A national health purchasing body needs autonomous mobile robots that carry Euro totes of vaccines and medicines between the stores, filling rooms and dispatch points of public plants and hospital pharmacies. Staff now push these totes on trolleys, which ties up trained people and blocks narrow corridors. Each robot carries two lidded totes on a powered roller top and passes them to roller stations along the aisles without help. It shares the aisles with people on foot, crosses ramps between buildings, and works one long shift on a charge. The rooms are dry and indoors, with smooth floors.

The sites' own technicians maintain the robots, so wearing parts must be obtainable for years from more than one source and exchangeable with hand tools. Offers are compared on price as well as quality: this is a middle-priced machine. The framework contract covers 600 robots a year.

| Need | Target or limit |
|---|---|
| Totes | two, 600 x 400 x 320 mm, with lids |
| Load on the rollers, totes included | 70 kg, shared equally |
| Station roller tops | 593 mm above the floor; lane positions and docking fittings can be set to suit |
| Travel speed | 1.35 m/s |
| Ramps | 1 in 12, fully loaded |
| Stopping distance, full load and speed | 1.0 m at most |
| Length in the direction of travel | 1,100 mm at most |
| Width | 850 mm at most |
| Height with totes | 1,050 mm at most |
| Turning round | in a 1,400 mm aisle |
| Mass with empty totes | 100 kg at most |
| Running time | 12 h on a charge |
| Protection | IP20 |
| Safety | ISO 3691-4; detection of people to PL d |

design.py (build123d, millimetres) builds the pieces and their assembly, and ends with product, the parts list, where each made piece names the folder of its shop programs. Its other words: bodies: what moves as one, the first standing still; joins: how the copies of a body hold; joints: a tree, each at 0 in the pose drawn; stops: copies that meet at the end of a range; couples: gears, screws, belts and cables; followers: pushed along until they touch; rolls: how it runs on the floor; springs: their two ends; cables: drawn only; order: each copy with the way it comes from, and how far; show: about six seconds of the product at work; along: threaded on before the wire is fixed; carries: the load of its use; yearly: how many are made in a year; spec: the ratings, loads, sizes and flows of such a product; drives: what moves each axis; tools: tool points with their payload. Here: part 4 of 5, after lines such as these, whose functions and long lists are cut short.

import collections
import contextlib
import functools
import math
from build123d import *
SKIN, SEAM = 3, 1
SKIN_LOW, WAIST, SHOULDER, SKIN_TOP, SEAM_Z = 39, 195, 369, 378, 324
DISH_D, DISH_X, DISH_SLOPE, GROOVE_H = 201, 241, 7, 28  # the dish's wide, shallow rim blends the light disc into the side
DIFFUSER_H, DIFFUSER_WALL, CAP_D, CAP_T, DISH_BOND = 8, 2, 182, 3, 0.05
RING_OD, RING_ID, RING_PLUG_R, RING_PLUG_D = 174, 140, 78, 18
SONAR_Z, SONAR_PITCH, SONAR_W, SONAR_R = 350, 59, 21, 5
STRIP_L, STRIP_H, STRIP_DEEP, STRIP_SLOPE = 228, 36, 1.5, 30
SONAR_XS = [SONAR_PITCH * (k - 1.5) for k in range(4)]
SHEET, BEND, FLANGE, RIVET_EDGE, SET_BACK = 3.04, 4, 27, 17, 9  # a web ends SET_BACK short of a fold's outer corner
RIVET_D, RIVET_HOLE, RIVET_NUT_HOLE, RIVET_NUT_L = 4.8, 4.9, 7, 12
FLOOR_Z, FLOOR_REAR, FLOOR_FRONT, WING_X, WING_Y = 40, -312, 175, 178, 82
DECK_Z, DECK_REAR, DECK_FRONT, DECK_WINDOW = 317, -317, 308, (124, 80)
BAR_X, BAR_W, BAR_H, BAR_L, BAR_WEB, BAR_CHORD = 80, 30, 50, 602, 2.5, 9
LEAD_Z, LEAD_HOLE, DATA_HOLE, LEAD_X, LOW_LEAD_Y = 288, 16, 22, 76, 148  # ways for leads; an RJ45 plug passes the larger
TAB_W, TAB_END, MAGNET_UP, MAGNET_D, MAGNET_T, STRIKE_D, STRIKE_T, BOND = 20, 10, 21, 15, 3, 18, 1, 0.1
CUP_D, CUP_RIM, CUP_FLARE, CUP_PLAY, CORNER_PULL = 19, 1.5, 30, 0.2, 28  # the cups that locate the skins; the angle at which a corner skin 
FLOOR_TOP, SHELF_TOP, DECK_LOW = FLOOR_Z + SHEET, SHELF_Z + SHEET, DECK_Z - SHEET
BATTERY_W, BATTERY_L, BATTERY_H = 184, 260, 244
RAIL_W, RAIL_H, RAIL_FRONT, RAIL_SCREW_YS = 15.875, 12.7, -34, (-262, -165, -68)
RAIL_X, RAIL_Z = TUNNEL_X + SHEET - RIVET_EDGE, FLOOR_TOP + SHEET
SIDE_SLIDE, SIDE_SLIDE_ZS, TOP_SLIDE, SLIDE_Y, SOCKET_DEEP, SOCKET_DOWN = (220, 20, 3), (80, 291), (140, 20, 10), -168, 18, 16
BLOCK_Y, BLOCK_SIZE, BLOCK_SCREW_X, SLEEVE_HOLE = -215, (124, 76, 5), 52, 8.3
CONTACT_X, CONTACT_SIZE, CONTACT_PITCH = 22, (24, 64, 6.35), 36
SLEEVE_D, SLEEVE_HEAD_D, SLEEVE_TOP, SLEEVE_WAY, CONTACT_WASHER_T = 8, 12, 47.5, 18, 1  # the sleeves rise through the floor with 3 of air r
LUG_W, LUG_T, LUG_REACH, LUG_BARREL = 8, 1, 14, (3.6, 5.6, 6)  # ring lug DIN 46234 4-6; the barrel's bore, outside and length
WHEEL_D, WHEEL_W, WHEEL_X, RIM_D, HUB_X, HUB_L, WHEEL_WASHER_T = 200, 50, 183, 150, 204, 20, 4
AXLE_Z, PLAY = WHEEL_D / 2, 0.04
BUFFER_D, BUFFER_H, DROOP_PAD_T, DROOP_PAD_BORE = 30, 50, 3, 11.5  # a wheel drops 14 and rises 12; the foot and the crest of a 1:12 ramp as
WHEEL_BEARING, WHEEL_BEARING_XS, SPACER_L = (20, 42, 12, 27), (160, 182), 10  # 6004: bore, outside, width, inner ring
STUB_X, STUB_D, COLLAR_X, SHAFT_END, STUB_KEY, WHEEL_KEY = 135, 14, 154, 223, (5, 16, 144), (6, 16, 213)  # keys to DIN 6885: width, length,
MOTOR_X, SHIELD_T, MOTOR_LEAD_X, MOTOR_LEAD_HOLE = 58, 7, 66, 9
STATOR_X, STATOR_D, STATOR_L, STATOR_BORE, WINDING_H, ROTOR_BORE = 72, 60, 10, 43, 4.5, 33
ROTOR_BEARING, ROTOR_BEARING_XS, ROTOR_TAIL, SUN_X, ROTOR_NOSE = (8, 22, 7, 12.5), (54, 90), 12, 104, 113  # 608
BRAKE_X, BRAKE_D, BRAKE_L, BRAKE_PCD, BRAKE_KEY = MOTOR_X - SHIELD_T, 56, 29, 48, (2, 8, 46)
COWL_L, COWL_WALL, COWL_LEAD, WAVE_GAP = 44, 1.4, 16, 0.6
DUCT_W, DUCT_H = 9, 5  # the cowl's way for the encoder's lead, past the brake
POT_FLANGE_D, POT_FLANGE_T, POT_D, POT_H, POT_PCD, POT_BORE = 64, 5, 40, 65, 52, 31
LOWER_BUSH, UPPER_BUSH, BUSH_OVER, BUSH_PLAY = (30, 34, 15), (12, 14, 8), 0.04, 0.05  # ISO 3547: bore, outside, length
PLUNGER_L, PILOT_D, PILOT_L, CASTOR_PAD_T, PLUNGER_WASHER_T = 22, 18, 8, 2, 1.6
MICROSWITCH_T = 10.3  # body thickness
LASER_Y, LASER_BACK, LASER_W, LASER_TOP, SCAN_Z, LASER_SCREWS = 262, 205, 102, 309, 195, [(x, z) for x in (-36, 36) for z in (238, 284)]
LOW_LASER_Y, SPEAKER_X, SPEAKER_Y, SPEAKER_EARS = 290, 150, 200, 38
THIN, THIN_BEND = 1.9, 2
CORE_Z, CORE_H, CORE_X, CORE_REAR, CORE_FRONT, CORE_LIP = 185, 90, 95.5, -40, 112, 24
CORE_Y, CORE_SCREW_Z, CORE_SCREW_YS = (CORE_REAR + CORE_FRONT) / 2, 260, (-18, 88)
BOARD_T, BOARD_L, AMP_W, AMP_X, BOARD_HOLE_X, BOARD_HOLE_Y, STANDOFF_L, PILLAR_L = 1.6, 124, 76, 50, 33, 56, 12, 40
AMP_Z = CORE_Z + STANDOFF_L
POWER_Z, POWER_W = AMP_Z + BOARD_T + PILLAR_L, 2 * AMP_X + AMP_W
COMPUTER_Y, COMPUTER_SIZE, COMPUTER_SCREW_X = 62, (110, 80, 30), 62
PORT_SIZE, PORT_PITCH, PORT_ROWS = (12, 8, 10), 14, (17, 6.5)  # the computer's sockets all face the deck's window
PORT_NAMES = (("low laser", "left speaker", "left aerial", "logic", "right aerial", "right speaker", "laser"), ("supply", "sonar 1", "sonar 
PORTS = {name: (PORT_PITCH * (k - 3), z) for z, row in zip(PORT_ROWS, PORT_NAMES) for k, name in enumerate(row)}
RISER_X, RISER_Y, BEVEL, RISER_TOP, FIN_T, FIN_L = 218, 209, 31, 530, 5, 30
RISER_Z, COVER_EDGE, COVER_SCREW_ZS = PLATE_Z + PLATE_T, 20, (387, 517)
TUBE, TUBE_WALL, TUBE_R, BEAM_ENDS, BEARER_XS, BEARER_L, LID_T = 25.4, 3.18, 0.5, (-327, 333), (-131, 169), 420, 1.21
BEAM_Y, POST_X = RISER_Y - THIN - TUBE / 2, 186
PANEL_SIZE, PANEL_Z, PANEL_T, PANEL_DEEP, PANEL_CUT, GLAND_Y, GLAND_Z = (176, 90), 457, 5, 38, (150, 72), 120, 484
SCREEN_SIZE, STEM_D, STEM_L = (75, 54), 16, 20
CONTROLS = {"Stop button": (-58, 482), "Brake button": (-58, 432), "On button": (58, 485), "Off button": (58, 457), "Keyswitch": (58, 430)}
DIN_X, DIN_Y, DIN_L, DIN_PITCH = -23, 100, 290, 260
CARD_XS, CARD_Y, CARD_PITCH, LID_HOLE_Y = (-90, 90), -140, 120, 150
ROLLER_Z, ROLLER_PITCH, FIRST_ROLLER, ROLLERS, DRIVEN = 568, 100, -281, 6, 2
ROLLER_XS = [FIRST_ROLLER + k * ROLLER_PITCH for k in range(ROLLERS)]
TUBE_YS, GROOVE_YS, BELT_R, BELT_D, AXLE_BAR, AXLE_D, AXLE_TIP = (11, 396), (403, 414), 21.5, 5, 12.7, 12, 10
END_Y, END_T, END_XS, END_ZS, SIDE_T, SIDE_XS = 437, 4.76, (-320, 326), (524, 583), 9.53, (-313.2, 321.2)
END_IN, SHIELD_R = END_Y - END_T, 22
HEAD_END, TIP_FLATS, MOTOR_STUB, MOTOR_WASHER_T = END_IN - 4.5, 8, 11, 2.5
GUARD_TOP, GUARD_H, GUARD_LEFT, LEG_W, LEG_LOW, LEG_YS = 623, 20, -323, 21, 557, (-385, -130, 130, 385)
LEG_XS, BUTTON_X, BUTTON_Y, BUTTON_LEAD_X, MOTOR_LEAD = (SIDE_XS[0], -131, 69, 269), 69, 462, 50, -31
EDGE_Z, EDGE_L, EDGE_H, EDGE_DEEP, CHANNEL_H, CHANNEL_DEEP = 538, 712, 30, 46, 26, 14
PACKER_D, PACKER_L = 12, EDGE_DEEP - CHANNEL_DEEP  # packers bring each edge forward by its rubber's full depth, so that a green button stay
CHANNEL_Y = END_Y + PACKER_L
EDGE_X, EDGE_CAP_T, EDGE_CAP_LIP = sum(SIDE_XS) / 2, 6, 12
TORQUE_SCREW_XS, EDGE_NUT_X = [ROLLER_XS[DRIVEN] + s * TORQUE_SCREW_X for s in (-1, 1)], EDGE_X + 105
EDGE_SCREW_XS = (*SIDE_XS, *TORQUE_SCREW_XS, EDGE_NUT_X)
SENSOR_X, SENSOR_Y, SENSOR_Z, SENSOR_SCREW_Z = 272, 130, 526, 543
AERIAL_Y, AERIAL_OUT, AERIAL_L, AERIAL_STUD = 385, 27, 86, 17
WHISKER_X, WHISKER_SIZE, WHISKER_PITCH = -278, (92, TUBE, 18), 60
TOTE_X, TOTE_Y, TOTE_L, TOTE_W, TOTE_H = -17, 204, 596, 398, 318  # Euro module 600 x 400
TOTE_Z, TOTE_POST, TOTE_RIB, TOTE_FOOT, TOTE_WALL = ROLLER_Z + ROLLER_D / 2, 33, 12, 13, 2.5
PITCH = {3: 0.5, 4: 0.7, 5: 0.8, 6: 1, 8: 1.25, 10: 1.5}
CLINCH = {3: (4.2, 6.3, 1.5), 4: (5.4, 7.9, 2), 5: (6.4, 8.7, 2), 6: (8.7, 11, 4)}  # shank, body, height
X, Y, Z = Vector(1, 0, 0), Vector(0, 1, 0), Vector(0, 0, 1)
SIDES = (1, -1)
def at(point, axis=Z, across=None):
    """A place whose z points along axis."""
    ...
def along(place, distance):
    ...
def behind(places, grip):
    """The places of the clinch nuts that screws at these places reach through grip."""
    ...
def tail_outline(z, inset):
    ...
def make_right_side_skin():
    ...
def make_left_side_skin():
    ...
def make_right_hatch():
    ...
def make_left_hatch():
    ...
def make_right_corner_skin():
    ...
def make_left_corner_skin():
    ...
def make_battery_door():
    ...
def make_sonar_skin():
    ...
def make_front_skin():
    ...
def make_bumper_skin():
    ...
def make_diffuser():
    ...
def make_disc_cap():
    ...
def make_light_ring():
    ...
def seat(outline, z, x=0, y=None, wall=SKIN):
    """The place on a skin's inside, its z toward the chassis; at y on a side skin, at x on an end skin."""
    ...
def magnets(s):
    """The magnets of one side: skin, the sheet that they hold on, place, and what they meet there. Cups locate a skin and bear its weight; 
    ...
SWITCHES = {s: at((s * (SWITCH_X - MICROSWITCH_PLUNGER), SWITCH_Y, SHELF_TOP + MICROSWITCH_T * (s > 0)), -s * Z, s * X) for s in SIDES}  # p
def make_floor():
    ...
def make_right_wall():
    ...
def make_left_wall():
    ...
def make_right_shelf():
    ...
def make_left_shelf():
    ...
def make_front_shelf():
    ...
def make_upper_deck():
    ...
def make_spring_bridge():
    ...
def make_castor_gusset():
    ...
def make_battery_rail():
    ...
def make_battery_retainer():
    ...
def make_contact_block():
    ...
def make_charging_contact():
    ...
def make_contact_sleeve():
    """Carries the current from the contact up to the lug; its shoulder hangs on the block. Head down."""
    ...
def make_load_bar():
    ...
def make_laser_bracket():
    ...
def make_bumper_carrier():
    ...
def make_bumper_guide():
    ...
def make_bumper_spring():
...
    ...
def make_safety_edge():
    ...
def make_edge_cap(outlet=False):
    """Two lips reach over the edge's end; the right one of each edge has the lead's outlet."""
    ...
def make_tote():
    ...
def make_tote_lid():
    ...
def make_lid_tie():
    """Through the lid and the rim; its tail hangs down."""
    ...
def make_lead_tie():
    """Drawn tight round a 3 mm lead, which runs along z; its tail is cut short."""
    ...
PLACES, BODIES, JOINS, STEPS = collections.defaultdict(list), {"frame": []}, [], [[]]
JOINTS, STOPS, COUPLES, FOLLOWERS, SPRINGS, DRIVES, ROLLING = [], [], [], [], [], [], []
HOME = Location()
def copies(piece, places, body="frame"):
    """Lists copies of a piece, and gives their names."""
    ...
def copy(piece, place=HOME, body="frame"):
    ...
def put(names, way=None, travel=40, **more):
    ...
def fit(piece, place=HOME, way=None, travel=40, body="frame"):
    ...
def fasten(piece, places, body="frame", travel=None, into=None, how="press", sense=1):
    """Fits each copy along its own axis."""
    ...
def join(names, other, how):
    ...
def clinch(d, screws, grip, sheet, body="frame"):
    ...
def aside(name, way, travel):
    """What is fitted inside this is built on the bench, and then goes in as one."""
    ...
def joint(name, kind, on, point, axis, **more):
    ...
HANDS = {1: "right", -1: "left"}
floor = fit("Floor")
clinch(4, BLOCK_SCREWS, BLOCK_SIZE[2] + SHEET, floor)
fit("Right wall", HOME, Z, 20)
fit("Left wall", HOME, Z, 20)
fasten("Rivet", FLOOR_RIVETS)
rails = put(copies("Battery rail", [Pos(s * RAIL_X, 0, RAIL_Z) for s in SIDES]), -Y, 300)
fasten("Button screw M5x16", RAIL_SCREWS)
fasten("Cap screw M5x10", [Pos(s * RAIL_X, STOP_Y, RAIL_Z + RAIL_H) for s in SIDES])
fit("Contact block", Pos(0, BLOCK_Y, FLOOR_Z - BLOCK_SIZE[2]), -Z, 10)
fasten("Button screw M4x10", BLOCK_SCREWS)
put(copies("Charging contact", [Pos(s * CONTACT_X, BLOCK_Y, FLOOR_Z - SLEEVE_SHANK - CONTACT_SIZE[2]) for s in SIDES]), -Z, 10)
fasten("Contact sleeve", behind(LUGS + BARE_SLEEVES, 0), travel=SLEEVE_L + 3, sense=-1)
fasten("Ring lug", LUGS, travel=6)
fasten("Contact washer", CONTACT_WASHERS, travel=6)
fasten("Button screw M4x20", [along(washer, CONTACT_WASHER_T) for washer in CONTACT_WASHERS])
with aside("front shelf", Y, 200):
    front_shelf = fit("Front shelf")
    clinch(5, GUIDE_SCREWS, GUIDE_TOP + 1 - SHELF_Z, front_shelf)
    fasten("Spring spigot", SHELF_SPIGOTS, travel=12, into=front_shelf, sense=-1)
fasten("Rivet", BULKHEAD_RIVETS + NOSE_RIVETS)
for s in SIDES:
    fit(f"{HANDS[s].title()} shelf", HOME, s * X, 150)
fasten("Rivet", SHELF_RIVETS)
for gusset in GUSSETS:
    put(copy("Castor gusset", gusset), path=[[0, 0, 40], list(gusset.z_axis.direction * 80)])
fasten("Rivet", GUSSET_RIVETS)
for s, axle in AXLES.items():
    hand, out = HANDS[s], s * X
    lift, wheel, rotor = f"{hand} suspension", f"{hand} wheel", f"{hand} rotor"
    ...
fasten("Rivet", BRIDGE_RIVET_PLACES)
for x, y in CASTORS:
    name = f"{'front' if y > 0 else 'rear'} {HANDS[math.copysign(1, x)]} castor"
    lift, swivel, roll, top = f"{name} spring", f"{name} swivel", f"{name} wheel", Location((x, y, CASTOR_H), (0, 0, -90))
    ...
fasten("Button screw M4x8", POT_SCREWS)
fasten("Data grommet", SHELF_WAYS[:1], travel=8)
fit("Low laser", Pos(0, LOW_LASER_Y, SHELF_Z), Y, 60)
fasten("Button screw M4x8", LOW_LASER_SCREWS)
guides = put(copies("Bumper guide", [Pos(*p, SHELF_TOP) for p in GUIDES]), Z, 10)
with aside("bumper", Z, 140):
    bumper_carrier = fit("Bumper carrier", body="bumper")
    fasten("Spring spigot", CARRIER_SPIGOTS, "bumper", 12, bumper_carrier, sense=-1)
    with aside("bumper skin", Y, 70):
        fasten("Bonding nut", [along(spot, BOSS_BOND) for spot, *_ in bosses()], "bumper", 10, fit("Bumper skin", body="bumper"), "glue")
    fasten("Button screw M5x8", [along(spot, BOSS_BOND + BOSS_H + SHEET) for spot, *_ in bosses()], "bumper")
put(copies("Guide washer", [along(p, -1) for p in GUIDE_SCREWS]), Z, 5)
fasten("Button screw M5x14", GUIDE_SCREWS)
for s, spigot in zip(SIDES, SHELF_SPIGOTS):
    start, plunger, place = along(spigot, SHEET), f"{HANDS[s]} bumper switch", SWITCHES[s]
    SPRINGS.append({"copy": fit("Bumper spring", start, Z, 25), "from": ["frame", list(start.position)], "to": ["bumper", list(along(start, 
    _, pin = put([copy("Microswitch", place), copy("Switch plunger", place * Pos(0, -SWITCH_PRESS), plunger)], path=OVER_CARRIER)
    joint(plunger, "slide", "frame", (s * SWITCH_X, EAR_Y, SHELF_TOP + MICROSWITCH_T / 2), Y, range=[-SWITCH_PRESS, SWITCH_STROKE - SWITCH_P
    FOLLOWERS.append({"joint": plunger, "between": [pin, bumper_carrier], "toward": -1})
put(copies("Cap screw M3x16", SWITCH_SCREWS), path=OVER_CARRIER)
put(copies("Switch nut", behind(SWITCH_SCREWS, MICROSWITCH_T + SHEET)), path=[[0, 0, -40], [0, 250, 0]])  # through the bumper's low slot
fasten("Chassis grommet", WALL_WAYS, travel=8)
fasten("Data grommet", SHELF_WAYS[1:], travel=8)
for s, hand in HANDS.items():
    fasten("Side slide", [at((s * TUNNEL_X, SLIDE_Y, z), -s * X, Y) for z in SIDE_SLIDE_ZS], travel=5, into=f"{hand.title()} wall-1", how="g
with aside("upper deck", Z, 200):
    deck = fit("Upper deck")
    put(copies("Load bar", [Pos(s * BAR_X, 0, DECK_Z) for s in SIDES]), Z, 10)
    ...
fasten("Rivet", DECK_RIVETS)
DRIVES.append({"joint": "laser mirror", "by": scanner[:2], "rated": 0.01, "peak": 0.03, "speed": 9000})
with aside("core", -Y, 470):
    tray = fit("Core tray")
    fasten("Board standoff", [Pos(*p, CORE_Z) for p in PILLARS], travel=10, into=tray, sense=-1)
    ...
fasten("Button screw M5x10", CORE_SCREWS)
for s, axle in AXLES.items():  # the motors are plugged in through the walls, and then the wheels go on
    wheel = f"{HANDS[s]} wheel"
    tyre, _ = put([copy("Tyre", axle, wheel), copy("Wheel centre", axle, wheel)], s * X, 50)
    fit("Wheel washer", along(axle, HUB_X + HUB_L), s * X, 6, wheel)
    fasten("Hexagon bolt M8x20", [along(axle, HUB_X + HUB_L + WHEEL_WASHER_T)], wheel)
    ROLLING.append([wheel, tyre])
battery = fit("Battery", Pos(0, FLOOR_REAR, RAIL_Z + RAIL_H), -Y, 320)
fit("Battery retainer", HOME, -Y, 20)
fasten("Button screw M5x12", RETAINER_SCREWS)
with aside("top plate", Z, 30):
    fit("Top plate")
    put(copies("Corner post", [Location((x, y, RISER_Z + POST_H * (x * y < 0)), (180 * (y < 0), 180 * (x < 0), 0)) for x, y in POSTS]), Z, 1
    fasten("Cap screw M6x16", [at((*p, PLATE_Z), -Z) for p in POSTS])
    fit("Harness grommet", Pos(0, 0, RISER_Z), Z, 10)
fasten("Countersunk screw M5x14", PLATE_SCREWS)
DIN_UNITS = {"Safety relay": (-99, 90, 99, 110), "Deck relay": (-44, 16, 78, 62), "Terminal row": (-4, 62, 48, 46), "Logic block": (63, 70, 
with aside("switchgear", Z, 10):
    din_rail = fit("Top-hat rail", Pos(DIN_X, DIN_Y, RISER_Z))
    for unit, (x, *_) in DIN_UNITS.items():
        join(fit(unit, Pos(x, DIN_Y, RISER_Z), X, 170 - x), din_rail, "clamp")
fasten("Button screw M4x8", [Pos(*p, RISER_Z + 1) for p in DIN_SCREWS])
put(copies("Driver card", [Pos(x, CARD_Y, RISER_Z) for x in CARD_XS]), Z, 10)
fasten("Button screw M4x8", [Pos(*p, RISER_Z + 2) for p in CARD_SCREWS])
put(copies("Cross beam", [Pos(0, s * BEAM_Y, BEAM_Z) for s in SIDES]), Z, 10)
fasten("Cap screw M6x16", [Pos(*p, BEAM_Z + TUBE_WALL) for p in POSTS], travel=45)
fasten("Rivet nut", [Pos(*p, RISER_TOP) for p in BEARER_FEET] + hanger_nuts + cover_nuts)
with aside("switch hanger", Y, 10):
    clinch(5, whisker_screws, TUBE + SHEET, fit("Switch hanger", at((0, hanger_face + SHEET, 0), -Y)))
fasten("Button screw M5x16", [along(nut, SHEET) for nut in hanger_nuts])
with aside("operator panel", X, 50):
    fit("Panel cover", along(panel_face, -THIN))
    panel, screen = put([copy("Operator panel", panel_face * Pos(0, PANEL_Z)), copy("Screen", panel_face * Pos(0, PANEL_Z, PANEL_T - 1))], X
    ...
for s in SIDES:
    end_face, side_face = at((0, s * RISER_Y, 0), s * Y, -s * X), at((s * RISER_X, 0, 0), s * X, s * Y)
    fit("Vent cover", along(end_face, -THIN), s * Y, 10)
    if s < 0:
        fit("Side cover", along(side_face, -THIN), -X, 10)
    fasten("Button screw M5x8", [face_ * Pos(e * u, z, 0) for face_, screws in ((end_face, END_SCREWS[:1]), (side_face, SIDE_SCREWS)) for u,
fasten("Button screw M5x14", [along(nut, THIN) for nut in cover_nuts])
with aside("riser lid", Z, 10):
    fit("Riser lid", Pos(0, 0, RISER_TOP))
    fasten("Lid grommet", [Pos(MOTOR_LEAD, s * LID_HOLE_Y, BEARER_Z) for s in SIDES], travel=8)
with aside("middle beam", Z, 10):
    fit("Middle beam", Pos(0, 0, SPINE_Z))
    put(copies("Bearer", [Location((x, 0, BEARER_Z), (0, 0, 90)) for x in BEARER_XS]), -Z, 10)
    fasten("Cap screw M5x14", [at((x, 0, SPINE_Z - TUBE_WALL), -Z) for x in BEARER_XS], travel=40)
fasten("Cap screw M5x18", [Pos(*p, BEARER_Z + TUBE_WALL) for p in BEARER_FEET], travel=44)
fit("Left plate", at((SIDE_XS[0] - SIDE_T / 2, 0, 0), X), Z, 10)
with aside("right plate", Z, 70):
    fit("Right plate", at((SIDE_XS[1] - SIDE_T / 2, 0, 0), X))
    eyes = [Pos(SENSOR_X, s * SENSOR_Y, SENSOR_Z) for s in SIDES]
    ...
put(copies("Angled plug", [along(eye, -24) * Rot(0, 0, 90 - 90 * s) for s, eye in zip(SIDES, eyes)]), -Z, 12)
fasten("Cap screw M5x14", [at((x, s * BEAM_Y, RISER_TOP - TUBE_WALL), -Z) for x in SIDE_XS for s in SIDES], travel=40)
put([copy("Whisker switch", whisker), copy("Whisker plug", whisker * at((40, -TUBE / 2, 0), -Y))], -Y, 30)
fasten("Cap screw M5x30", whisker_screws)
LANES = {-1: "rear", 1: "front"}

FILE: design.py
for s, lane in LANES.items():
    out, heads, names = s * Y, [], [f"{lane} roller {k + 1}" for k in range(ROLLERS)]
    outside = lambda x, z, off=0: at((x, s * (END_Y + off), z), out)
    edge, torque_screws = at((EDGE_X, s * CHANNEL_Y, EDGE_Z), X, -s * Z), [outside(x, EDGE_Z, PACKER_L + 3) for x in TORQUE_SCREW_XS]
    with aside(f"{lane} lane", out, 15):  # each roller is bolted upright on the end plate, and the belts slip over their free ends; a lane comes off the same way
        clinch(5, [outside(*p) for p in END_NUTS], END_T, fit("End plate", at((0, s * (END_Y - END_T / 2) + END_T / 2, 0), -Y)))
        fasten("Plate grommet", [outside(MOTOR_LEAD, ROLLER_Z)], travel=10)
        with aside(f"{lane} torque plate", -out, 10):
            clinch(5, torque_screws, PACKER_L + 3 + END_T + SHEET, fit("Torque plate", at((ROLLER_XS[DRIVEN], s * (END_IN - SHEET / 2) + SHEET / 2, ROLLER_Z), -Y)))
        with aside(f"{lane} edge channel", out, 10):  # its packers are bonded on, so that none drops out when a lane comes off
            channel = fit("Edge channel", edge)
            fasten("Edge packer", [outside(x, EDGE_Z) for x in EDGE_SCREW_XS], travel=10, into=channel, how="glue", sense=-1)
        fasten("Button screw M5x50", [*torque_screws, outside(EDGE_NUT_X, EDGE_Z, PACKER_L + 3)])
        for k, (x, name) in enumerate(zip(ROLLER_XS, names)):
            line = at((x, 0, ROLLER_Z), out, X)
            seals = [along(line, RING_YS[0]) * Rot(180, 0, 0), along(line, RING_YS[1])]
            if k == DRIVEN:
                drive, tube = copy("Roller drive", line), copy("Motor roller tube", along(line, TUBE_YS[0]), name)
                heads.append(copy("Motor roller head", line, name))
                put([drive, tube, heads[-1], copy("Motor roller end", line, name), *copies("Motor roller seal", seals)], -out, 24)
                fasten("Motor roller washer", [outside(x, ROLLER_Z)], travel=14)
                fasten("Motor roller nut", [outside(x, ROLLER_Z, MOTOR_WASHER_T)], travel=12)
                DRIVES.append({"joint": name, "by": [drive, tube], "rated": 2, "peak": 5, "speed": 570, "brake": True})
            else:
                with aside(name, -out, 12):
                    tube = fit("Roller tube", along(line, TUBE_YS[0]), body=name)
                    end, near = put([copy("Plain cartridge", line, name), copy("Plain seal", seals[0])], -out, 24)
                    axle_ = fit("Roller axle", line, out, 420)
                    head, far = put([copy("Belt cartridge", line, name), copy("Belt seal", seals[1])], out, 58)
                fasten("Hexagon bolt M8x16", [outside(x, ROLLER_Z)])
                join([end, head], tube, "press")  # their crush ribs take up the scatter of the tube's bore; drawn plain
                join([near, far], axle_, "press")
                heads.append(head)
            joint(name, "hinge", "frame", (x, s * TOTE_Y, ROLLER_Z), Y)
        for k in range(ROLLERS - 1):
            belt = put(copy("Belt", at((ROLLER_XS[k] + ROLLER_PITCH / 2, s * GROOVE_YS[k % 2], ROLLER_Z), Y)), in_place="threaded")
            driver, follower = (k + 1, k) if k < DRIVEN else (k, k + 1)
            COUPLES.append({"follows": names[follower], "drive": names[driver], "between": [heads[follower], heads[driver]], "belt": belt})
    fasten("Button screw M5x50", [outside(x, EDGE_Z, PACKER_L + 3) for x in SIDE_XS])
    with aside(f"{lane} safety edge", out, 24):
        rubber = fit("Safety edge", edge)
        fasten("Edge cap", [along(edge, -EDGE_L / 2) * Rot(0, 180, 0)], into=rubber, how="glue")
        fasten("Edge outlet cap", [along(edge, EDGE_L / 2)], into=rubber, how="glue")
    join(rubber, channel, "snap")
fit("Guard rail", HOME, Z, 70)
fasten("Button screw M5x12", [at((END_XS[1] + SHEET, y, ROLLER_Z), X) for y in LEG_YS])
for s in SIDES:
    outside = lambda x, z=ROLLER_Z: at((x, s * (END_Y + SHEET), z), s * Y, -s * X)
    fasten("Button screw M5x20", [outside(LEG_XS[0])])
    fasten("Button screw M5x10", [outside(x) for x in LEG_XS[1:] if x != BUTTON_X])
    stem = Pos(BUTTON_X, s * BUTTON_Y, ROLLER_Z + 43)
    put([copy("Button box", outside(BUTTON_X)), copy("Button collar", stem), copy("Green button", stem), copy("Button gland", at((BUTTON_LEAD_X, s * END_Y, ROLLER_Z), s * Y))], s * Y, 10)
    fasten("Button screw M5x14", [at((BUTTON_X, s * END_IN, ROLLER_Z), -s * Y)])
    fasten("Button screw M5x8", [at((BUTTON_X, s * END_Y, ROLLER_Z + 28), -s * Y)])
    aerial = at((SIDE_XS[1] + SIDE_T / 2, s * AERIAL_Y, EDGE_Z), X)  # it is pushed in, held upright, and its nut tightened
    fasten("Aerial", [aerial], travel=AERIAL_STUD + 3)
    fasten("Aerial nut", behind([aerial], SIDE_T), travel=10)

# Skins: steel cups and discs are bonded to the chassis's fingers. The magnets are set on them and bonded into each skin as it is offered up, with gauges in its seams.
CORNER_WAYS = {f"{hand.title()} corner skin": Y.rotate(Axis.Z, 180 + s * CORNER_PULL) for s, hand in HANDS.items()}
SKINS = {"Front skin": Y, "Sonar skin": -Y, **CORNER_WAYS, "Battery door": -Y, "Right hatch": X, "Left hatch": -X, "Right side skin": X, "Left side skin": -X}
HOLDERS = {"front shelf": "Front shelf-1", "deck": "Upper deck-1", "deck top": "Upper deck-1"}
MOUNTS = [(name, spot, fasten(strike, [along(spot, BOND + MAGNET_T)], "frame", 4, HOLDERS.get(on, f"{HANDS[s].title()} shelf-1"), "glue", -1)[0]) for s in SIDES for name, on, spot, strike in magnets(s)]
for name, way in SKINS.items():
    with aside(name.lower(), way, 70):
        shell = fit(name)
        for owner, spot, strike in MOUNTS:
            if owner == name:
                join(fasten("Magnet", [along(spot, BOND)], "frame", 5, shell, "glue"), strike, "magnet")
        if name == "Sonar skin":
            SONARS = [along(seat(tail_outline, SONAR_Z, x, wall=SKIN + STRIP_DEEP), 0.25) for x in SONAR_XS]
            fasten("Sonar", SONARS, travel=8, into=shell, how="glue")
        if name.endswith("side skin"):
            dish = at((way.X * (DISH_X + DISH_BOND), 0, WAIST), way, way.X * Y)
            join(fit("Light ring", dish, way, 10), shell, "glue")
            diffuser = fit("Diffuser", dish, way, 10)
            join(diffuser, shell, "glue")
            join(fit("Disc cap", along(dish, DIFFUSER_H), way, 5), diffuser, "glue")

# Totes
TOTE_HOME = END_XS[1] - TOTE_X - TOTE_L / 2
for s, lane in LANES.items():
    name, place = f"{lane} tote", Pos(TOTE_X, s * TOTE_Y, TOTE_Z)
    with aside(name, -X, 620):
        tote = fit("Tote", place, body=name)
        tote_lid = fit("Tote lid", along(place, TOTE_H), Z, 12, name)
        join(tote_lid, tote, "rests")
        put(copy("Lid tie", place * Pos(0, s * TOTE_W / 2, TOTE_H) * Rot(0, 0, 90 + 90 * s), name), in_place="threaded")
    joint(name, "slide", "frame", place.position, X, range=[-TOTE_L - 20, TOTE_HOME], loose=True)


# ---------------------------------------------------------------- harness


def lead(d, points, start="frame", finish="black rubber", end="frame"):
    """A cable through corner points, bent at a little over three diameters; its first stretch may ride on another body than the rest."""
    points = [Vector(p) for p in points]
    ways = [(b - a).normalized() for a, b in zip(points, points[1:])]
    through = [[start, list(points[0]), list(ways[0])]]
    for k, (corner_, a, b) in enumerate(zip(points[1:], ways, ways[1:])):
        back = max(3.2 * d * math.tan(math.radians(a.get_angle(b) / 2)), 2)
        through += [[start if k == 0 else end, list(corner_ - a * back), list(a)], [end, list(corner_ + b * back), list(b)]]
    return {"d": d, "finish": finish, "through": through + [[end, list(points[-1]), list(ways[-1])]]}


def to_plug(name, z=LEAD_Z):
    return [(*POWER_PLUGS[name], z), (*POWER_PLUGS[name], POWER_Z + BOARD_T + 1)]


def to_port(name, z=None):
    """Into a socket of the computer, from height z or on the level."""
    x, level = PORTS[name][0], CORE_Z + CORE_H + THIN + PORTS[name][1]
    y = COMPUTER_REAR - (18 if name in PORT_NAMES[0] else 26)
    return [*[(x, y, z)] * bool(z), (x, y, level), (x, COMPUTER_REAR + PORT_SIZE[2], level)]


def to_amplifier(s, name, z):
    """Down into an upright socket."""
    x, y = s * (AMP_X - AMP_PLUG_X), CORE_Y - s * AMP_PLUGS[name]
    return [(x, y, z), (x, y, AMP_Z + BOARD_T + 1)]


def to_wheel_bay(s, name, x, y, z, shift=0):
    """Out through the arch, round a loop that gives the wheel its travel, and in through the window."""
    back, socket, level = 2 * x - 180 + shift, CORE_Y - s * AMP_PLUGS[name] + shift, AMP_Z + BOARD_T + 4
    return [(s * 90, y, z), (s * x, y, z), (s * x, -back, z), (s * x, -back, level), (s * x, socket, level), (s * (AMP_X - AMP_PLUG_X + 2), socket, level)]


def to_unit(name, dx, z):
    x, _, length, high = DIN_UNITS[name]
    return [(x + dx, DIN_Y - 0.37 * length, z), (x + dx, DIN_Y - 0.37 * length, RISER_Z + 0.7 * high)]


def tied(a, b, share=0.6):
    """A straight stretch of lead with a cable tie on it, whose head hangs down."""
    way, spot = (Vector(b) - Vector(a)).normalized(), Vector(a) + (Vector(b) - Vector(a)) * share
    put(copy("Lead tie", at(spot, way, way * way.Z - Z)), in_place="tied")
    return [a, spot, b]


def from_control(name):
    return [(x, *CONTROLS[name]) for x in (RISER_X + PANEL_T - STEM_L, RISER_X - PANEL_DEEP - 20)]


COMPUTER_REAR, UNDER_ROLLERS = COMPUTER_Y - COMPUTER_SIZE[1] / 2, 538
BATTERY_TOP, SOCKET_Y = RAIL_Z + RAIL_H + BATTERY_H, FLOOR_REAR - 12
OVER_BATTERY = (BATTERY_TOP + DECK_LOW) / 2
CABLES = [
    *[lead(6, [(x + 3.6 * s, y, z) for x, y, z in [(0, SOCKET_Y, BATTERY_TOP - SOCKET_DOWN), (0, SOCKET_Y, OVER_BATTERY), *to_plug("battery", OVER_BATTERY)]], finish=f"{colour} rubber") for s, colour in zip(SIDES, ("red", "black"))],
    lead(4, [(GAUGE_X, SOCKET_Y, BATTERY_TOP - SOCKET_DOWN), (GAUGE_X, SOCKET_Y, OVER_BATTERY), *to_plug("gauge", OVER_BATTERY)], finish="grey rubber"),
    lead(4, [to_port("supply")[-1], *to_plug("computer", to_port("supply")[0][2])]),
    lead(5, [*to_port("logic", 470)[::-1], *to_unit("Logic block", 30, 470)], finish="green rubber"),
    lead(4, [*to_port("screen", PANEL_Z - 22)[::-1], (RISER_X - PANEL_DEEP, to_port("screen")[0][1], PANEL_Z - 22)], finish="green rubber"),
    lead(7, [*to_plug("deck", 458)[::-1], *to_unit("Deck relay", 0, 458)]),
    lead(5, [*to_unit("Deck relay", 5, 445)[::-1], *to_unit("Terminal row", 14, 445)], finish="red rubber"),
    lead(2.5, [*to_unit("Terminal row", -29, 438)[::-1], *to_unit("Deck relay", -6, 438)]),
    lead(5, [*to_unit("Terminal row", -10, 470)[::-1], *to_unit("Safety relay", 41, 470)], finish="red rubber"),
    lead(3, [*to_unit("Safety relay", 36, 517)[::-1], *to_unit("Logic block", -31, 517)], finish="yellow rubber"),
    lead(4, [*to_plug("panel", 424)[::-1], *to_unit("Terminal row", 20, 424)]),
    lead(4, [(5, LASER_BACK, LEAD_Z - 4), (5, 170, LEAD_Z - 4), (LEAD_X - 4, 155, LEAD_Z + 3), (LEAD_X - 4, 30, LEAD_Z + 3), (48, 15, 312), (48, 15, 483), *to_unit("Safety relay", 14, 483)], finish="yellow rubber"),
    lead(5, [*to_plug("stop", 476)[::-1], *to_unit("Safety relay", 27, 476)], finish="yellow rubber"),
    lead(5, [(-2, LASER_BACK, LEAD_Z - 4), (-2, 162, LEAD_Z - 4), (LEAD_X + 2, 147, LEAD_Z + 4), (LEAD_X + 2, *to_port("laser")[0][1:]), *to_port("laser")], finish="green rubber"),
    lead(4, [(0, LOW_LASER_Y - 25, 92), (0, LOW_LEAD_Y, 92), (0, LOW_LEAD_Y, 250), (2 - LEAD_X, LOW_LEAD_Y, LEAD_Z + 4), (2 - LEAD_X, *to_port("low laser")[0][1:]), *to_port("low laser")]),
    lead(4, [(RISER_X - PANEL_DEEP, 0, PANEL_Z), (100, 0, PANEL_Z), *to_unit("Terminal row", 26, PANEL_Z)]),
    lead(3, [*from_control("Stop button"), (60, *CONTROLS["Stop button"]), (-75, 30, 490), *to_unit("Safety relay", 18, 490)], finish="yellow rubber"),
    *[lead(3, [*from_control(name), (110, 30, CONTROLS[name][1] + 3), *to_unit("Terminal row", -26 + 4 * k, CONTROLS[name][1] + 3)]) for k, name in enumerate(CONTROLS) if k],
    lead(3, [*to_unit("Logic block", -25, 440)[::-1], *to_unit("Terminal row", 4, 440)]),
    lead(3, [(WHISKER_X + 40, -BEAM_Y - TUBE / 2 - 16, WHISKER_Z), (WHISKER_X + 40, -250, WHISKER_Z), (WHISKER_X + 40, -250, UNDER_ROLLERS), (MOTOR_LEAD - 5, -250, UNDER_ROLLERS), (MOTOR_LEAD - 5, -LID_HOLE_Y, UNDER_ROLLERS + 3), (MOTOR_LEAD - 5, -LID_HOLE_Y, 500), *to_unit("Logic block", -15, 500)]),
    lead(3, [(EDGE_X - EDGE_L / 2 + 30, -CHANNEL_Y - 22, EDGE_Z - EDGE_H / 2), (-230, -CHANNEL_Y - 22, 515), *tied((-70, -END_Y - 18, 520), (MOTOR_LEAD, -END_Y - 6, 519)), (MOTOR_LEAD, -400, 519), (MOTOR_LEAD, -330, UNDER_ROLLERS + 6), (MOTOR_LEAD, -LID_HOLE_Y - 5, UNDER_ROLLERS + 6), (MOTOR_LEAD, -LID_HOLE_Y - 5, 496), *to_unit("Safety relay", 23, 496)]),
]
for s, hand in HANDS.items():
    lift, contact, duct, feed, card = f"{hand} suspension", SLEEVE_TOP + LUG_BARREL[1] / 2, AXLE_Z + COWL_R + DUCT_H / 2, POWER_Z + BOARD_T, CARD_XS[s > 0]
    outlet, encoder, common = BRAKE_X - COWL_LEAD, BRAKE_X - BRAKE_L - 8, (SWITCHES[s] * Pos(-9, -12, MICROSWITCH_T / 2)).position
    socket, between = (s * (AMP_X - SPEED_PLUG[0]), CORE_Y - s * SPEED_PLUG[1]), AMP_Z + 22
    CABLES += [
        lead(5, [(s * MOTOR_LEAD_X, -1.7, AXLE_Z + STATOR_D / 2 - 2), (s * MOTOR_LEAD_X, -1.7, 164), *to_wheel_bay(s, "phases", 130, -1.7, 164)[1:]], lift, "orange rubber"),
        lead(3, [(s * MOTOR_LEAD_X, 2.6, AXLE_Z + STATOR_D / 2 - 2), (s * MOTOR_LEAD_X, 2.6, 156), *to_wheel_bay(s, "feedback", 120, 8, 156, 5)], lift, "grey rubber"),
        lead(2.5, [(s * encoder, 0, AXLE_Z + 15), (s * encoder, 0, duct), (s * outlet, 0, duct)], lift, end=lift),
        lead(4, [(s * outlet, 0, AXLE_Z + BRAKE_D / 2), (s * outlet, 0, 155), (s * 60, 15, 155), *to_wheel_bay(s, "feedback", 113, 15, 155, -3)], lift),
        *[lead(d, [(s * AMP_FEED_X, CORE_Y + y, feed), (s * AMP_FEED_X, CORE_Y + y, feed + 28), (-s * 5, CORE_Y + 0.6 * y + s * 4 * (not y), feed + 28), (-s * 5, CORE_Y + 0.6 * y + s * 4 * (not y), z), *to_amplifier(s, name, z)], finish=colour)
          for name, d, y, z, colour in (("bus", 4, 0, AMP_Z + 28, "black rubber"), ("supply", 4.5, s * AMP_PLUGS["supply"], AMP_Z + 34, "red rubber"))],
        lead(4.5, [(*socket, AMP_Z + BOARD_T + 1), (*socket, between), (s * 5, 18, between), (s * 5, 18, feed + 8), (s * 7, 10, feed + 28), (s * 7, 10, 395 + 5 * s), (-60, 22 + 3 * s, 410 + 5 * s), (-129 + 4 * s, 22 + 3 * s, 465), *to_unit("Safety relay", -30 + 4 * s, 465)], finish="yellow rubber"),
        lead(4, [(s * CONTACT_X, BLOCK_Y + CONTACT_PITCH / 2 + LUG_REACH, contact), (s * CONTACT_X, -41, contact), (s * 24, -41, 140), (s * 26, -47, 175), (s * 26, -47, 272), (s * 16, -32, LEAD_Z + 14 * (s > 0)), *[(x + 1 + 3 * s, y, z) for x, y, z in to_plug("charge", LEAD_Z + 14 * (s > 0))]]),
        lead(3, [common, common + Z * 18, (s * LEAD_X, 136, common.Z + 18), (s * LEAD_X, 136, LEAD_Z - 4), (s * LEAD_X, -8, LEAD_Z - 4), *to_plug(f"{hand} bumper", LEAD_Z - 4)]),
        lead(3, [(s * DISH_X, 0, WAIST + RING_PLUG_R), (s * 205, 0, WAIST + RING_PLUG_R), (s * 205, -90, WAIST + RING_PLUG_R), (s * 150, -90, LEAD_Z), (s * 150, 0, LEAD_Z), (s * 84, 0, LEAD_Z), *to_plug(f"{hand} light")]),  # its loop lets the skin come off
        lead(3, [(s * SPEAKER_X, SPEAKER_Y - 20, DECK_Z + 20), (s * 135, 0, DECK_Z + BAR_H / 2), (s * 55, 0, DECK_Z + BAR_H / 2), *to_port(f"{hand} speaker", DECK_Z + BAR_H / 2)]),
        lead(4, [(card - 38, CARD_Y, RISER_Z + 32), (card - 38, CARD_Y, 468), *to_unit("Safety relay", 6 + 3 * s, 468)], finish="red rubber"),
        lead(3, [(card - 22, CARD_Y, RISER_Z + 32), (card - 22, CARD_Y, 444), *to_unit("Logic block", -20 + 2 * s, 444)], finish="grey rubber"),
        lead(4, [(ROLLER_XS[DRIVEN], s * (END_Y + MOTOR_STUB), ROLLER_Z), (ROLLER_XS[DRIVEN], s * (END_Y + 26), ROLLER_Z - 2), (MOTOR_LEAD, s * (END_Y + 26), ROLLER_Z), (MOTOR_LEAD, s * LID_HOLE_Y, ROLLER_Z), (MOTOR_LEAD, s * LID_HOLE_Y, 508), (card + 30, CARD_Y + 60 * (s < 0), 460), (card + 30, CARD_Y, 440), (card + 30, CARD_Y, RISER_Z + 32)]),
        lead(3, [(BUTTON_LEAD_X, s * END_Y, ROLLER_Z), (BUTTON_LEAD_X, s * 240, ROLLER_Z), (BUTTON_X - 9, s * LID_HOLE_Y, UNDER_ROLLERS), (MOTOR_LEAD + 4, s * LID_HOLE_Y, UNDER_ROLLERS + 1), (MOTOR_LEAD + 4, s * LID_HOLE_Y, 503), *to_unit("Logic block", 5 * s, 503)]),
        lead(4, [(SENSOR_X, s * (SENSOR_Y + 38), SENSOR_Z - 34), (SENSOR_X, s * 200, SENSOR_Z - 34), (245, s * 200, 470), (245, s * (GLAND_Y + 2), GLAND_Z + 2), (150, s * (GLAND_Y + 2), GLAND_Z + 2), *to_unit("Logic block", 22 + 5 * s, GLAND_Z)]),
        lead(3, [(EDGE_X + EDGE_L / 2 + 2 * EDGE_CAP_T, s * (CHANNEL_Y + 8), EDGE_Z), (384, s * (CHANNEL_Y + 8), EDGE_Z), (380, s * 420, 520), (300, s * 390, 518), *tied((285, s * 260, 486), (256, s * (GLAND_Y - 3), GLAND_Z)), (170, s * (GLAND_Y - 3), GLAND_Z), (0, s * 30, 512), *to_unit("Safety relay", 23 + 8 * s, 512)]),
        lead(3, [(SIDE_XS[1] + SIDE_T / 2 - AERIAL_STUD, s * AERIAL_Y, EDGE_Z), (292, s * AERIAL_Y, EDGE_Z), (290, s * 290, 494), (262, s * (GLAND_Y + 1), GLAND_Z - 3), (160, s * (GLAND_Y + 1), GLAND_Z - 3), (100, s * 12, 412), *to_port(f"{hand} aerial", 412)]),
    ]
for k, sonar in enumerate(SONARS, 1):
    back, run = along(sonar, 10).position, PORTS[f"sonar {k}"][0]
    inner = [(math.copysign(40, back.X), back.Y - 5, SONAR_Z - 8)] if abs(back.X) > BAR_X - BAR_W else []
    slack = [(run, y, DECK_Z + z) for y, z in ((-280, 42), (-190, 42), (-190, 24), (-250, 24), (-250, 6))]  # lets the skin come off
    CABLES.append(lead(2.5, [(back.X - math.copysign(6, back.X) * bool(inner), back.Y - 5 * bool(inner), back.Z), *inner, *slack, *to_port(f"sonar {k}", DECK_Z + 6)]))

def placed(piece, shape):
    return [place * shape for place in PLACES[piece]]


if __name__ == "__main__":
    assembly = Compound(children=[
        *placed("Floor", make_floor()),  # Floor
        *placed("Right wall", make_right_wall()),  # Right wall
        *placed("Left wall", make_left_wall()),  # Left wall
        *placed("Right shelf", make_right_shelf()),  # Right shelf
        *placed("Left shelf", make_left_shelf()),  # Left shelf
        *placed("Front shelf", make_front_shelf()),  # Front shelf
        *placed("Upper deck", make_upper_deck()),  # Upper deck
        *placed("Spring bridge", make_spring_bridge()),  # Spring bridge
        *placed("Castor gusset", make_castor_gusset()),  # Castor gusset
        *placed("Battery rail", make_battery_rail()),  # Battery rail
        *placed("Battery retainer", make_battery_retainer()),  # Battery retainer
        *placed("Contact block", make_contact_block()),  # Contact block
        *placed("Charging contact", make_charging_contact()),  # Charging contact
        *placed("Contact sleeve", make_contact_sleeve()),  # Contact sleeve
        *placed("Load bar", make_load_bar()),  # Load bar
        *placed("Laser bracket", make_laser_bracket()),  # Laser bracket
        *placed("Bumper carrier", make_bumper_carrier()),  # Bumper carrier
        *placed("Bumper guide", make_bumper_guide()),  # Bumper guide
        *placed("Bumper spring", make_bumper_spring()),  # Bumper spring
        *placed("Core tray", make_core_tray()),  # Core tray
        *placed("Core lid", make_core_lid()),  # Core lid
        *placed("Amplifier board", make_amplifier_board()),  # Amplifier board
        *placed("Power board", make_power_board()),  # Power board
        *placed("Wheel carrier", make_wheel_carrier()),  # Wheel carrier
        *placed("Bearing housing", make_bearing_housing()),  # Bearing housing
        *placed("Wheel shaft", make_wheel_shaft()),  # Wheel shaft
        *placed("Shaft spacer", make_shaft_spacer()),  # Shaft spacer
        *placed("Motor housing", make_motor_housing()),  # Motor housing
        *placed("End shield", make_end_shield()),  # End shield
        *placed("Rotor shaft", make_rotor_shaft()),  # Rotor shaft
        *placed("Brake cowl", make_brake_cowl()),  # Brake cowl
        *placed("Spring seat", make_spring_seat()),  # Spring seat
        *placed("Drive spring", make_drive_spring()),  # Drive spring
        *placed("Castor housing", make_castor_housing()),  # Castor housing
        *placed("Castor plunger", make_castor_plunger()),  # Castor plunger
        *placed("Castor spring", make_castor_spring()),  # Castor spring
        *placed("Right side skin", make_right_side_skin()),  # Right side skin
        *placed("Left side skin", make_left_side_skin()),  # Left side skin
        *placed("Right hatch", make_right_hatch()),  # Right hatch
        *placed("Left hatch", make_left_hatch()),  # Left hatch
        *placed("Right corner skin", make_right_corner_skin()),  # Right corner skin
        *placed("Left corner skin", make_left_corner_skin()),  # Left corner skin
        *placed("Battery door", make_battery_door()),  # Battery door
        *placed("Sonar skin", make_sonar_skin()),  # Sonar skin
        *placed("Front skin", make_front_skin()),  # Front skin
        *placed("Bumper skin", make_bumper_skin()),  # Bumper skin
        *placed("Diffuser", make_diffuser()),  # Diffuser
        *placed("Disc cap", make_disc_cap()),  # Disc cap
        *placed("Light ring", make_light_ring()),  # Light ring
        *placed("Top plate", make_top_plate()),  # Top plate
        *placed("Corner post", make_corner_post()),  # Corner post
        *placed("Cross beam", make_cross_beam()),  # Cross beam
        *placed("Bearer", make_bearer()),  # Bearer
        *placed("Vent cover", make_vent_cover()),  # Vent cover
        *placed("Side cover", make_side_cover()),  # Side cover
        *placed("Panel cover", make_panel_cover()),  # Panel cover
        *placed("Riser lid", make_riser_lid()),  # Riser lid
        *placed("End plate", make_end_plate()),  # End plate
        *placed("Torque plate", make_torque_plate()),  # Torque plate
        *placed("Right plate", make_right_plate()),  # Right plate
        *placed("Left plate", make_left_plate()),  # Left plate
        *placed("Middle beam", make_middle_beam()),  # Middle beam
        *placed("Guard rail", make_guard_rail()),  # Guard rail
        *placed("Roller tube", make_roller_tube()),  # Roller tube
        *placed("Roller axle", make_roller_axle()),  # Roller axle
        *placed("Edge channel", make_edge_channel()),  # Edge channel
        *placed("Edge packer", make_edge_packer()),  # Edge packer
        *placed("Sensor bracket", make_sensor_bracket()),  # Sensor bracket
        *placed("Switch hanger", make_switch_hanger()),  # Switch hanger
        *placed("Rivet", make_rivet()),  # Rivet
        *placed("Rivet nut", make_rivet_nut()),  # Rivet nut
        *placed("Clinch nut M4", make_clinch_nut(4)),  # Clinch nut M4
        *placed("Clinch nut M5", make_clinch_nut(5)),  # Clinch nut M5
        *placed("Clinch nut M6", make_clinch_nut(6)),  # Clinch nut M6
        *placed("Spring spigot", ring(6, CLINCH[6][0], 0, 10)),  # Spring spigot
        *placed("Board standoff", ring(3, CLINCH[3][0], 0, STANDOFF_L)),  # Board standoff
        *placed("Board pillar", make_pillar()),  # Board pillar
        *placed("Guide rod", make_guide_rod()),  # Guide rod
        *placed("Ball bushing", make_ball_bushing()),  # Ball bushing
        *placed("Lower bush", make_plain_bush(*LOWER_BUSH)),  # Lower bush
        *placed("Upper bush", make_plain_bush(*UPPER_BUSH)),  # Upper bush
        *placed("Plunger washer", ring(6.4, 18, 0, PLUNGER_WASHER_T)),  # Plunger washer
        *placed("Castor pad", ring(LOWER_BUSH[0], POT_D, 0, CASTOR_PAD_T)),  # Castor pad
        *placed("Bearing 608 inner ring", make_inner_ring(ROTOR_BEARING)),  # Bearing 608 inner ring
        *placed("Bearing 608 outer ring", make_outer_ring(ROTOR_BEARING)),  # Bearing 608 outer ring
        *placed("Bearing 6004 inner ring", make_inner_ring(WHEEL_BEARING)),  # Bearing 6004 inner ring
        *placed("Bearing 6004 outer ring", make_outer_ring(WHEEL_BEARING)),  # Bearing 6004 outer ring
        *placed("Wave washer", ring(17.5, 21.5, 0, WAVE_GAP + 0.2)),  # Wave washer
        *placed("Lip seal", make_lip_seal()),  # Lip seal
        *placed("Brake key", make_key(BRAKE_KEY)),  # Brake key
        *placed("Reducer key", make_key(STUB_KEY)),  # Reducer key
        *placed("Wheel key", make_key(WHEEL_KEY)),  # Wheel key
        *placed("Stator", make_stator()),  # Stator
        *placed("Winding", make_winding()),  # Winding
        *placed("Hall board", make_hall_board()),  # Hall board
        *placed("Magnet rotor", make_magnet_rotor()),  # Magnet rotor
        *placed("Brake body", make_brake_body()),  # Brake body
        *placed("Brake disc", make_brake_disc()),  # Brake disc
        *placed("Encoder", make_encoder()),  # Encoder
        *placed("Code disc", make_code_disc()),  # Code disc
        *placed("Reducer case", make_reducer_case()),  # Reducer case
        *placed("Reducer carrier", make_reducer_carrier()),  # Reducer carrier
        *placed("Reducer sun", make_reducer_sun()),  # Reducer sun
        *placed("Tyre", make_tyre()),  # Tyre
        *placed("Wheel centre", make_wheel_centre()),  # Wheel centre
        *placed("Wheel washer", ring(8.4, 23, 0, WHEEL_WASHER_T)),  # Wheel washer
        *placed("Guide washer", ring(5.3, 15, 0, 1)),  # Guide washer
        *placed("Switch nut", make_nut(3, 5.5, 2.4)),  # Switch nut
        *placed("Contact washer", ring(4.3, 9, 0, CONTACT_WASHER_T)),  # Contact washer
        *placed("Ring lug", make_ring_lug()),  # Ring lug
        *placed("Side slide", make_slide(*SIDE_SLIDE)),  # Side slide
        *placed("Top slide", make_slide(*TOP_SLIDE)),  # Top slide
        *placed("Droop pad", ring(DROOP_PAD_BORE, BUFFER_D, 0, DROOP_PAD_T)),  # Droop pad
        *placed("Bump stop", make_buffer()),  # Bump stop
        *placed("Castor head", make_castor_head()),  # Castor head
        *placed("Castor fork", make_castor_fork()),  # Castor fork
        *placed("Castor wheel", make_castor_wheel()),  # Castor wheel
        *placed("Battery", make_battery()),  # Battery
        *placed("Laser body", make_laser_body()),  # Laser body
        *placed("Laser mirror", make_laser_mirror()),  # Laser mirror
        *placed("Laser window", make_laser_window()),  # Laser window
        *placed("Low laser", make_low_laser()),  # Low laser
        *placed("Sonar", make_sonar()),  # Sonar
        *placed("Speaker", make_speaker()),  # Speaker
        *placed("Microswitch", make_microswitch_body()),  # Microswitch
        *placed("Switch plunger", make_microswitch_plunger()),  # Switch plunger
        *placed("Computer", make_computer()),  # Computer
        *placed("Driver card", make_driver_card()),  # Driver card
        *placed("Top-hat rail", make_din_rail()),  # Top-hat rail
        *placed("Safety relay", make_din_unit(*DIN_UNITS["Safety relay"][1:])),  # Safety relay
        *placed("Deck relay", make_din_unit(*DIN_UNITS["Deck relay"][1:])),  # Deck relay
        *placed("Terminal row", make_din_unit(*DIN_UNITS["Terminal row"][1:])),  # Terminal row
        *placed("Logic block", make_din_unit(*DIN_UNITS["Logic block"][1:])),  # Logic block
        *placed("Harness grommet", make_harness_grommet()),  # Harness grommet
        *placed("Data grommet", make_grommet(DATA_HOLE, 18, SHEET)),  # Data grommet
        *placed("Chassis grommet", make_grommet(LEAD_HOLE, 12, SHEET)),  # Chassis grommet
        *placed("Cover grommet", make_grommet(16, 12, THIN)),  # Cover grommet
        *placed("Lid grommet", make_grommet(25, 19, LID_T)),  # Lid grommet
        *placed("Plate grommet", make_grommet(10, 5, END_T)),  # Plate grommet
        *placed("Operator panel", make_operator_panel()),  # Operator panel
        *placed("Screen", make_screen()),  # Screen
        *placed("Stop plate", make_stop_plate()),  # Stop plate
        *placed("Stop button", make_stop_button()),  # Stop button
        *placed("Brake button", make_key_button()),  # Brake button
        *placed("On button", make_key_button()),  # On button
        *placed("Off button", make_key_button()),  # Off button
        *placed("Keyswitch", make_keyswitch()),  # Keyswitch
        *placed("Button box", make_button_box()),  # Button box
        *placed("Button collar", solid_of([(0, 0), (14, 0), (14, 13), (0, 13)])),  # Button collar
        *placed("Green button", solid_of([(0, 13), (14.5, 13), (15.5, 26), (19.5, 30), (19.5, 33), (12, 36), (0, 37)])),  # Green button
        *placed("Button gland", solid_of([(1.6, 0), (4.5, 0), (4.5, 20, 2), (0, 20), (0, 8), (1.6, 8)])),  # Button gland
        *placed("Tote sensor", make_tote_sensor()),  # Tote sensor
        *placed("Sensor nut", make_nut(18, 24, 4)),  # Sensor nut
        *placed("Angled plug", make_angled_plug()),  # Angled plug
        *placed("Aerial", make_aerial()),  # Aerial
        *placed("Aerial nut", make_nut(6, 10, 5.2)),  # Aerial nut
        *placed("Whisker switch", make_whisker_switch()),  # Whisker switch
        *placed("Whisker plug", solid_of([(0, 0), (6, 0), (6, 16, 1.5), (0, 16)])),  # Whisker plug
        *placed("Plain cartridge", solid_of(roller_end())),  # Plain cartridge
        *placed("Plain seal", make_roller_seal()),  # Plain seal
        *placed("Belt cartridge", make_belt_head()),  # Belt cartridge
        *placed("Belt seal", make_roller_seal()),  # Belt seal
        *placed("Roller drive", make_roller_drive()),  # Roller drive
        *placed("Motor roller tube", make_roller_tube()),  # Motor roller tube
        *placed("Motor roller head", make_belt_head()),  # Motor roller head
        *placed("Motor roller end", solid_of(roller_end())),  # Motor roller end
        *placed("Motor roller seal", make_roller_seal()),  # Motor roller seal
        *placed("Motor roller washer", ring(13, 24, 0, MOTOR_WASHER_T)),  # Motor roller washer
        *placed("Motor roller nut", make_nut(12, 18, 6)),  # Motor roller nut
        *placed("Belt", make_belt()),  # Belt
        *placed("Safety edge", make_safety_edge()),  # Safety edge
        *placed("Edge cap", make_edge_cap()),  # Edge cap
        *placed("Edge outlet cap", make_edge_cap(outlet=True)),  # Edge outlet cap
        *placed("Magnet", solid_of([(0, 0), (MAGNET_D / 2, 0, 0.15), (MAGNET_D / 2, MAGNET_T, 0.15), (0, MAGNET_T)])),  # Magnet
        *placed("Strike disc", solid_of([(0, 0), (STRIKE_D / 2, 0), (STRIKE_D / 2, STRIKE_T), (0, STRIKE_T)])),  # Strike disc
        *placed("Strike cup", make_strike_cup()),  # Strike cup
        *placed("Bonding nut", make_bonding_nut()),  # Bonding nut
        *placed("Tote", make_tote()),  # Tote
        *placed("Tote lid", make_tote_lid()),  # Tote lid
        *placed("Lid tie", make_lid_tie()),  # Lid tie
        *placed("Lead tie", make_lead_tie()),  # Lead tie
        *placed("Button screw M3x6", make_screw("ISO7380", 3, 6)),  # Button screw M3x6
        *placed("Button screw M4x8", make_screw("ISO7380", 4, 8)),  # Button screw M4x8
        *placed("Button screw M4x10", make_screw("ISO7380", 4, 10)),  # Button screw M4x10
        *placed("Button screw M4x20", make_screw("ISO7380", 4, 20)),  # Button screw M4x20
        *placed("Button screw M5x8", make_screw("ISO7380", 5, 8)),  # Button screw M5x8
        *placed("Button screw M5x10", make_screw("ISO7380", 5, 10)),  # Button screw M5x10
        *placed("Button screw M5x12", make_screw("ISO7380", 5, 12)),  # Button screw M5x12
        *placed("Button screw M5x14", make_screw("ISO7380", 5, 14)),  # Button screw M5x14
        *placed("Button screw M5x16", make_screw("ISO7380", 5, 16)),  # Button screw M5x16
        *placed("Button screw M5x20", make_screw("ISO7380", 5, 20)),  # Button screw M5x20
        *placed("Button screw M5x50", make_screw("ISO7380", 5, 50)),  # Button screw M5x50
        *placed("Button screw M6x16", make_screw("ISO7380", 6, 16)),  # Button screw M6x16
        *placed("Cap screw M3x16", make_screw("ISO4762", 3, 16)),  # Cap screw M3x16
        *placed("Cap screw M3x35", make_screw("ISO4762", 3, 35)),  # Cap screw M3x35
        *placed("Cap screw M4x55", make_screw("ISO4762", 4, 55)),  # Cap screw M4x55
        *placed("Cap screw M5x10", make_screw("ISO4762", 5, 10)),  # Cap screw M5x10
        *placed("Cap screw M5x14", make_screw("ISO4762", 5, 14)),  # Cap screw M5x14
        *placed("Cap screw M5x18", make_screw("ISO4762", 5, 18)),  # Cap screw M5x18
        *placed("Cap screw M5x30", make_screw("ISO4762", 5, 30)),  # Cap screw M5x30
        *placed("Cap screw M5x35", make_screw("ISO4762", 5, 35)),  # Cap screw M5x35
        *placed("Cap screw M6x16", make_screw("ISO4762", 6, 16)),  # Cap screw M6x16
        *placed("Countersunk screw M5x14", make_screw("ISO10642", 5, 14)),  # Countersunk screw M5x14
        *placed("Hexagon bolt M8x16", make_screw("ISO4017", 8, 16)),  # Hexagon bolt M8x16
        *placed("Hexagon bolt M8x20", make_screw("ISO4017", 8, 20)),  # Hexagon bolt M8x20
    ])


def made(name, material, finish):
    return {name: {"folder": name.lower().replace(" ", "_"), "material": material, "finish": finish}}


def bought(name, sold_as, material=None, finish=None, grams=None, **more):
    return {name: {"bought": sold_as, **({"material": material, "finish": finish, "grams": grams} if material else {}), **more}}


def thread(d, start, length, male=False, pitch=None, way=Z):
    return {"male": male, "d": d, "pitch": pitch or PITCH[d], "from": list(start), "to": list(Vector(start) + way * length)}


STEM = [thread(STEM_D, (0, 0, 0), -STEM_L, True, 1)]
WHITE, GREY, BLUE, PALE = "#dcdce4 paint", "#9a9b9f paint", "#121a86 paint", "#c3c5c9 paint"
WHEEL_UNIT = "drive wheel 200 x 50, solid non-marking tyre, keyed bore 20"
REDUCER_UNIT = "planetary reducer 76 mm, two stages, 25:1, 35 N m"
MOTOR_UNIT = "frameless torque motor 60 x 10, bore 33, 0.5 N m, Hall sensors, wound for 24 V, 3500 rpm, 9.5 A"
BRAKE_UNIT = "spring-applied brake 0.5 N m, 24 V, bore 8, 56 x 29"  # 12.5 N m at the wheel: what the tyre grips, and no more than the tall load bears
ENCODER_UNIT = "optical kit encoder 30 mm, bore 8, 1024 lines, 5 V"
CASTOR_UNIT = "swivel castor 75 x 25, offset 18, conductive rubber tread, M10 x 15, 80 kg"
LASER_UNIT = "safety laser scanner with mirror motor, 24 V 6 W, 240 degrees, PL d, four fields chosen by two pairs of inputs"
SWITCH_UNIT = "snap-action microswitch V3, plunger, 5 A 250 V, tabs 4.8"
PANEL_UNIT = "operator panel 24 V 3 W with screen, serial data port and five M16 ports for its controls"
BUTTON_UNIT = "mushroom push button 22 mm in a slim box, 24 V 2 A"
WHISKER_UNIT = "whisker limit switch 24 V 2 A with M8 plug"
MOTOR_ROLLER_UNIT = "motor roller 50.8 x 425, brushless 24 V 35 W, planetary gear 30:1, 2 N m, with brake, hexagon collar and two belt grooves"
PLAIN_UNIT = "conveyor roller bearing cartridge with crush ribs for tube 50.8 x 1.2, sealed ball bearing, bore 12"
HEAD_UNIT = "conveyor roller bearing cartridge with two round-belt grooves and crush ribs for tube 50.8 x 1.2, sealed ball bearing, bore 12"
PIECES = {
    **made("Floor", "mild steel S235", "black paint"),
    **made("Right wall", "aluminium 5052-H32", "aluminium"),
    **made("Left wall", "aluminium 5052-H32", "aluminium"),
    **made("Right shelf", "aluminium 5052-H32", "aluminium"),
    **made("Left shelf", "aluminium 5052-H32", "aluminium"),
    **made("Front shelf", "mild steel S235", "black paint"),
    **made("Upper deck", "aluminium 5052-H32", "aluminium"),
    **made("Spring bridge", "aluminium 5052-H32", "aluminium"),
    **made("Castor gusset", "aluminium 5052-H32", "black paint"),
    **made("Battery rail", "aluminium 6061-T6", "dark grey anodised aluminium"),
    **made("Battery retainer", "aluminium 5052-H32", "black paint"),
    **made("Contact block", "acetal (POM)", "black plastic"),
    **made("Charging contact", "copper", "nickel"),
    **made("Contact sleeve", "brass C360", "nickel"),
    **made("Load bar", "aluminium 6063-T6", "aluminium"),
    **made("Laser bracket", "aluminium 5052-H32", "black paint"),
    **made("Bumper carrier", "aluminium 5052-H32", "black paint"),
    **made("Bumper guide", "brass C360", "brass"),
    **made("Bumper spring", "stainless steel 304", "stainless steel"),
    **made("Core tray", "aluminium 5052-H32", "aluminium"),
    **made("Core lid", "aluminium 5052-H32", "aluminium"),
    **made("Amplifier board", "FR4", "green"),
    **made("Power board", "FR4", "green"),
    **made("Wheel carrier", "aluminium 6061-T6", "aluminium"),
    **made("Bearing housing", "aluminium 6061-T6", "aluminium"),
    **made("Wheel shaft", "steel C45", "blackened steel"),
    **made("Shaft spacer", "steel C45", "steel"),
    **made("Motor housing", "aluminium 6061-T6", "black anodised aluminium"),
    **made("End shield", "free-cutting steel 11SMnPb30", "blackened steel"),
    **made("Rotor shaft", "steel C45", "steel"),
    **made("Brake cowl", "PC-ABS", "black plastic"),
    **made("Spring seat", "acetal (POM)", "black plastic"),
    **made("Drive spring", "spring steel", "zinc steel"),
    **made("Castor housing", "aluminium 6061-T6", "aluminium"),
    **made("Castor plunger", "stainless steel 303", "stainless steel"),
    **made("Castor spring", "spring steel", "zinc steel"),
    **made("Right side skin", "ABS", GREY),
    **made("Left side skin", "ABS", GREY),
    **made("Right hatch", "ABS", GREY),
    **made("Left hatch", "ABS", GREY),
    **made("Right corner skin", "ABS", WHITE),
    **made("Left corner skin", "ABS", WHITE),
    **made("Battery door", "ABS", BLUE),
    **made("Sonar skin", "ABS", WHITE),
    **made("Front skin", "ABS", BLUE),
    **made("Bumper skin", "ABS", WHITE),
    **made("Diffuser", "PC", "#4a9cff plastic"),
    **made("Disc cap", "ABS", "#dcdce4 plastic"),
    **made("Light ring", "FR4", "white"),
    **made("Top plate", "aluminium 5052-H32", PALE),
    **made("Corner post", "aluminium 6063-T6", "#b9bbb8 paint"),
    **made("Cross beam", "aluminium 6063-T6", "#b9bbb8 paint"),
    **made("Bearer", "aluminium 6063-T6", "aluminium"),
    **made("Vent cover", "aluminium 5052-H32", PALE),
    **made("Side cover", "aluminium 5052-H32", PALE),
    **made("Panel cover", "aluminium 5052-H32", PALE),
    **made("Riser lid", "aluminium 5052-H32", "aluminium"),
    **made("End plate", "aluminium 6061-T6", "#d8d8d6 paint"),
    **made("Right plate", "aluminium 6061-T6", "#d8d8d6 paint"),
    **made("Left plate", "aluminium 6061-T6", "#d8d8d6 paint"),
    **made("Middle beam", "aluminium 6063-T6", "aluminium"),
    **made("Torque plate", "mild steel S235", "zinc steel"),
    **made("Guard rail", "stainless steel 304", "stainless steel"),
    **made("Roller tube", "stainless steel 304", "stainless steel"),
    **made("Roller axle", "free-cutting steel 11SMnPb30", "zinc steel"),
    **made("Edge channel", "aluminium 6063-T6", "black anodised aluminium"),
    **made("Edge packer", "aluminium 6061-T6", "black anodised aluminium"),
    **made("Sensor bracket", "aluminium 5052-H32", "aluminium"),
    **made("Switch hanger", "aluminium 5052-H32", "aluminium"),
    **bought("Rivet", "blind rivet ISO 15977 4.8 x 12, dome head", "aluminium", "aluminium", 1.4, set=True),
    **bought("Rivet nut", "blind rivet nut M5, countersunk head, sheet 1.5-4, steel", "zinc steel", "zinc steel", 2.2, set=True, threads=[thread(5, (0, 0, -RIVET_NUT_L), 5.5)]),
    **bought("Clinch nut M4", "CLINCH M4"),
    **bought("Clinch nut M5", "CLINCH M5"),
    **bought("Clinch nut M6", "CLINCH M6"),
    **bought("Spring spigot", "STANDOFF M6x10"),
    **bought("Board standoff", "STANDOFF M3x12"),
    **bought("Board pillar", "hexagon standoff M3 x 40, male-female", "brass", "nickel", 8, threads=[thread(3, (0, 0, 0), -6, True), thread(3, (0, 0, PILLAR_L), -8)]),
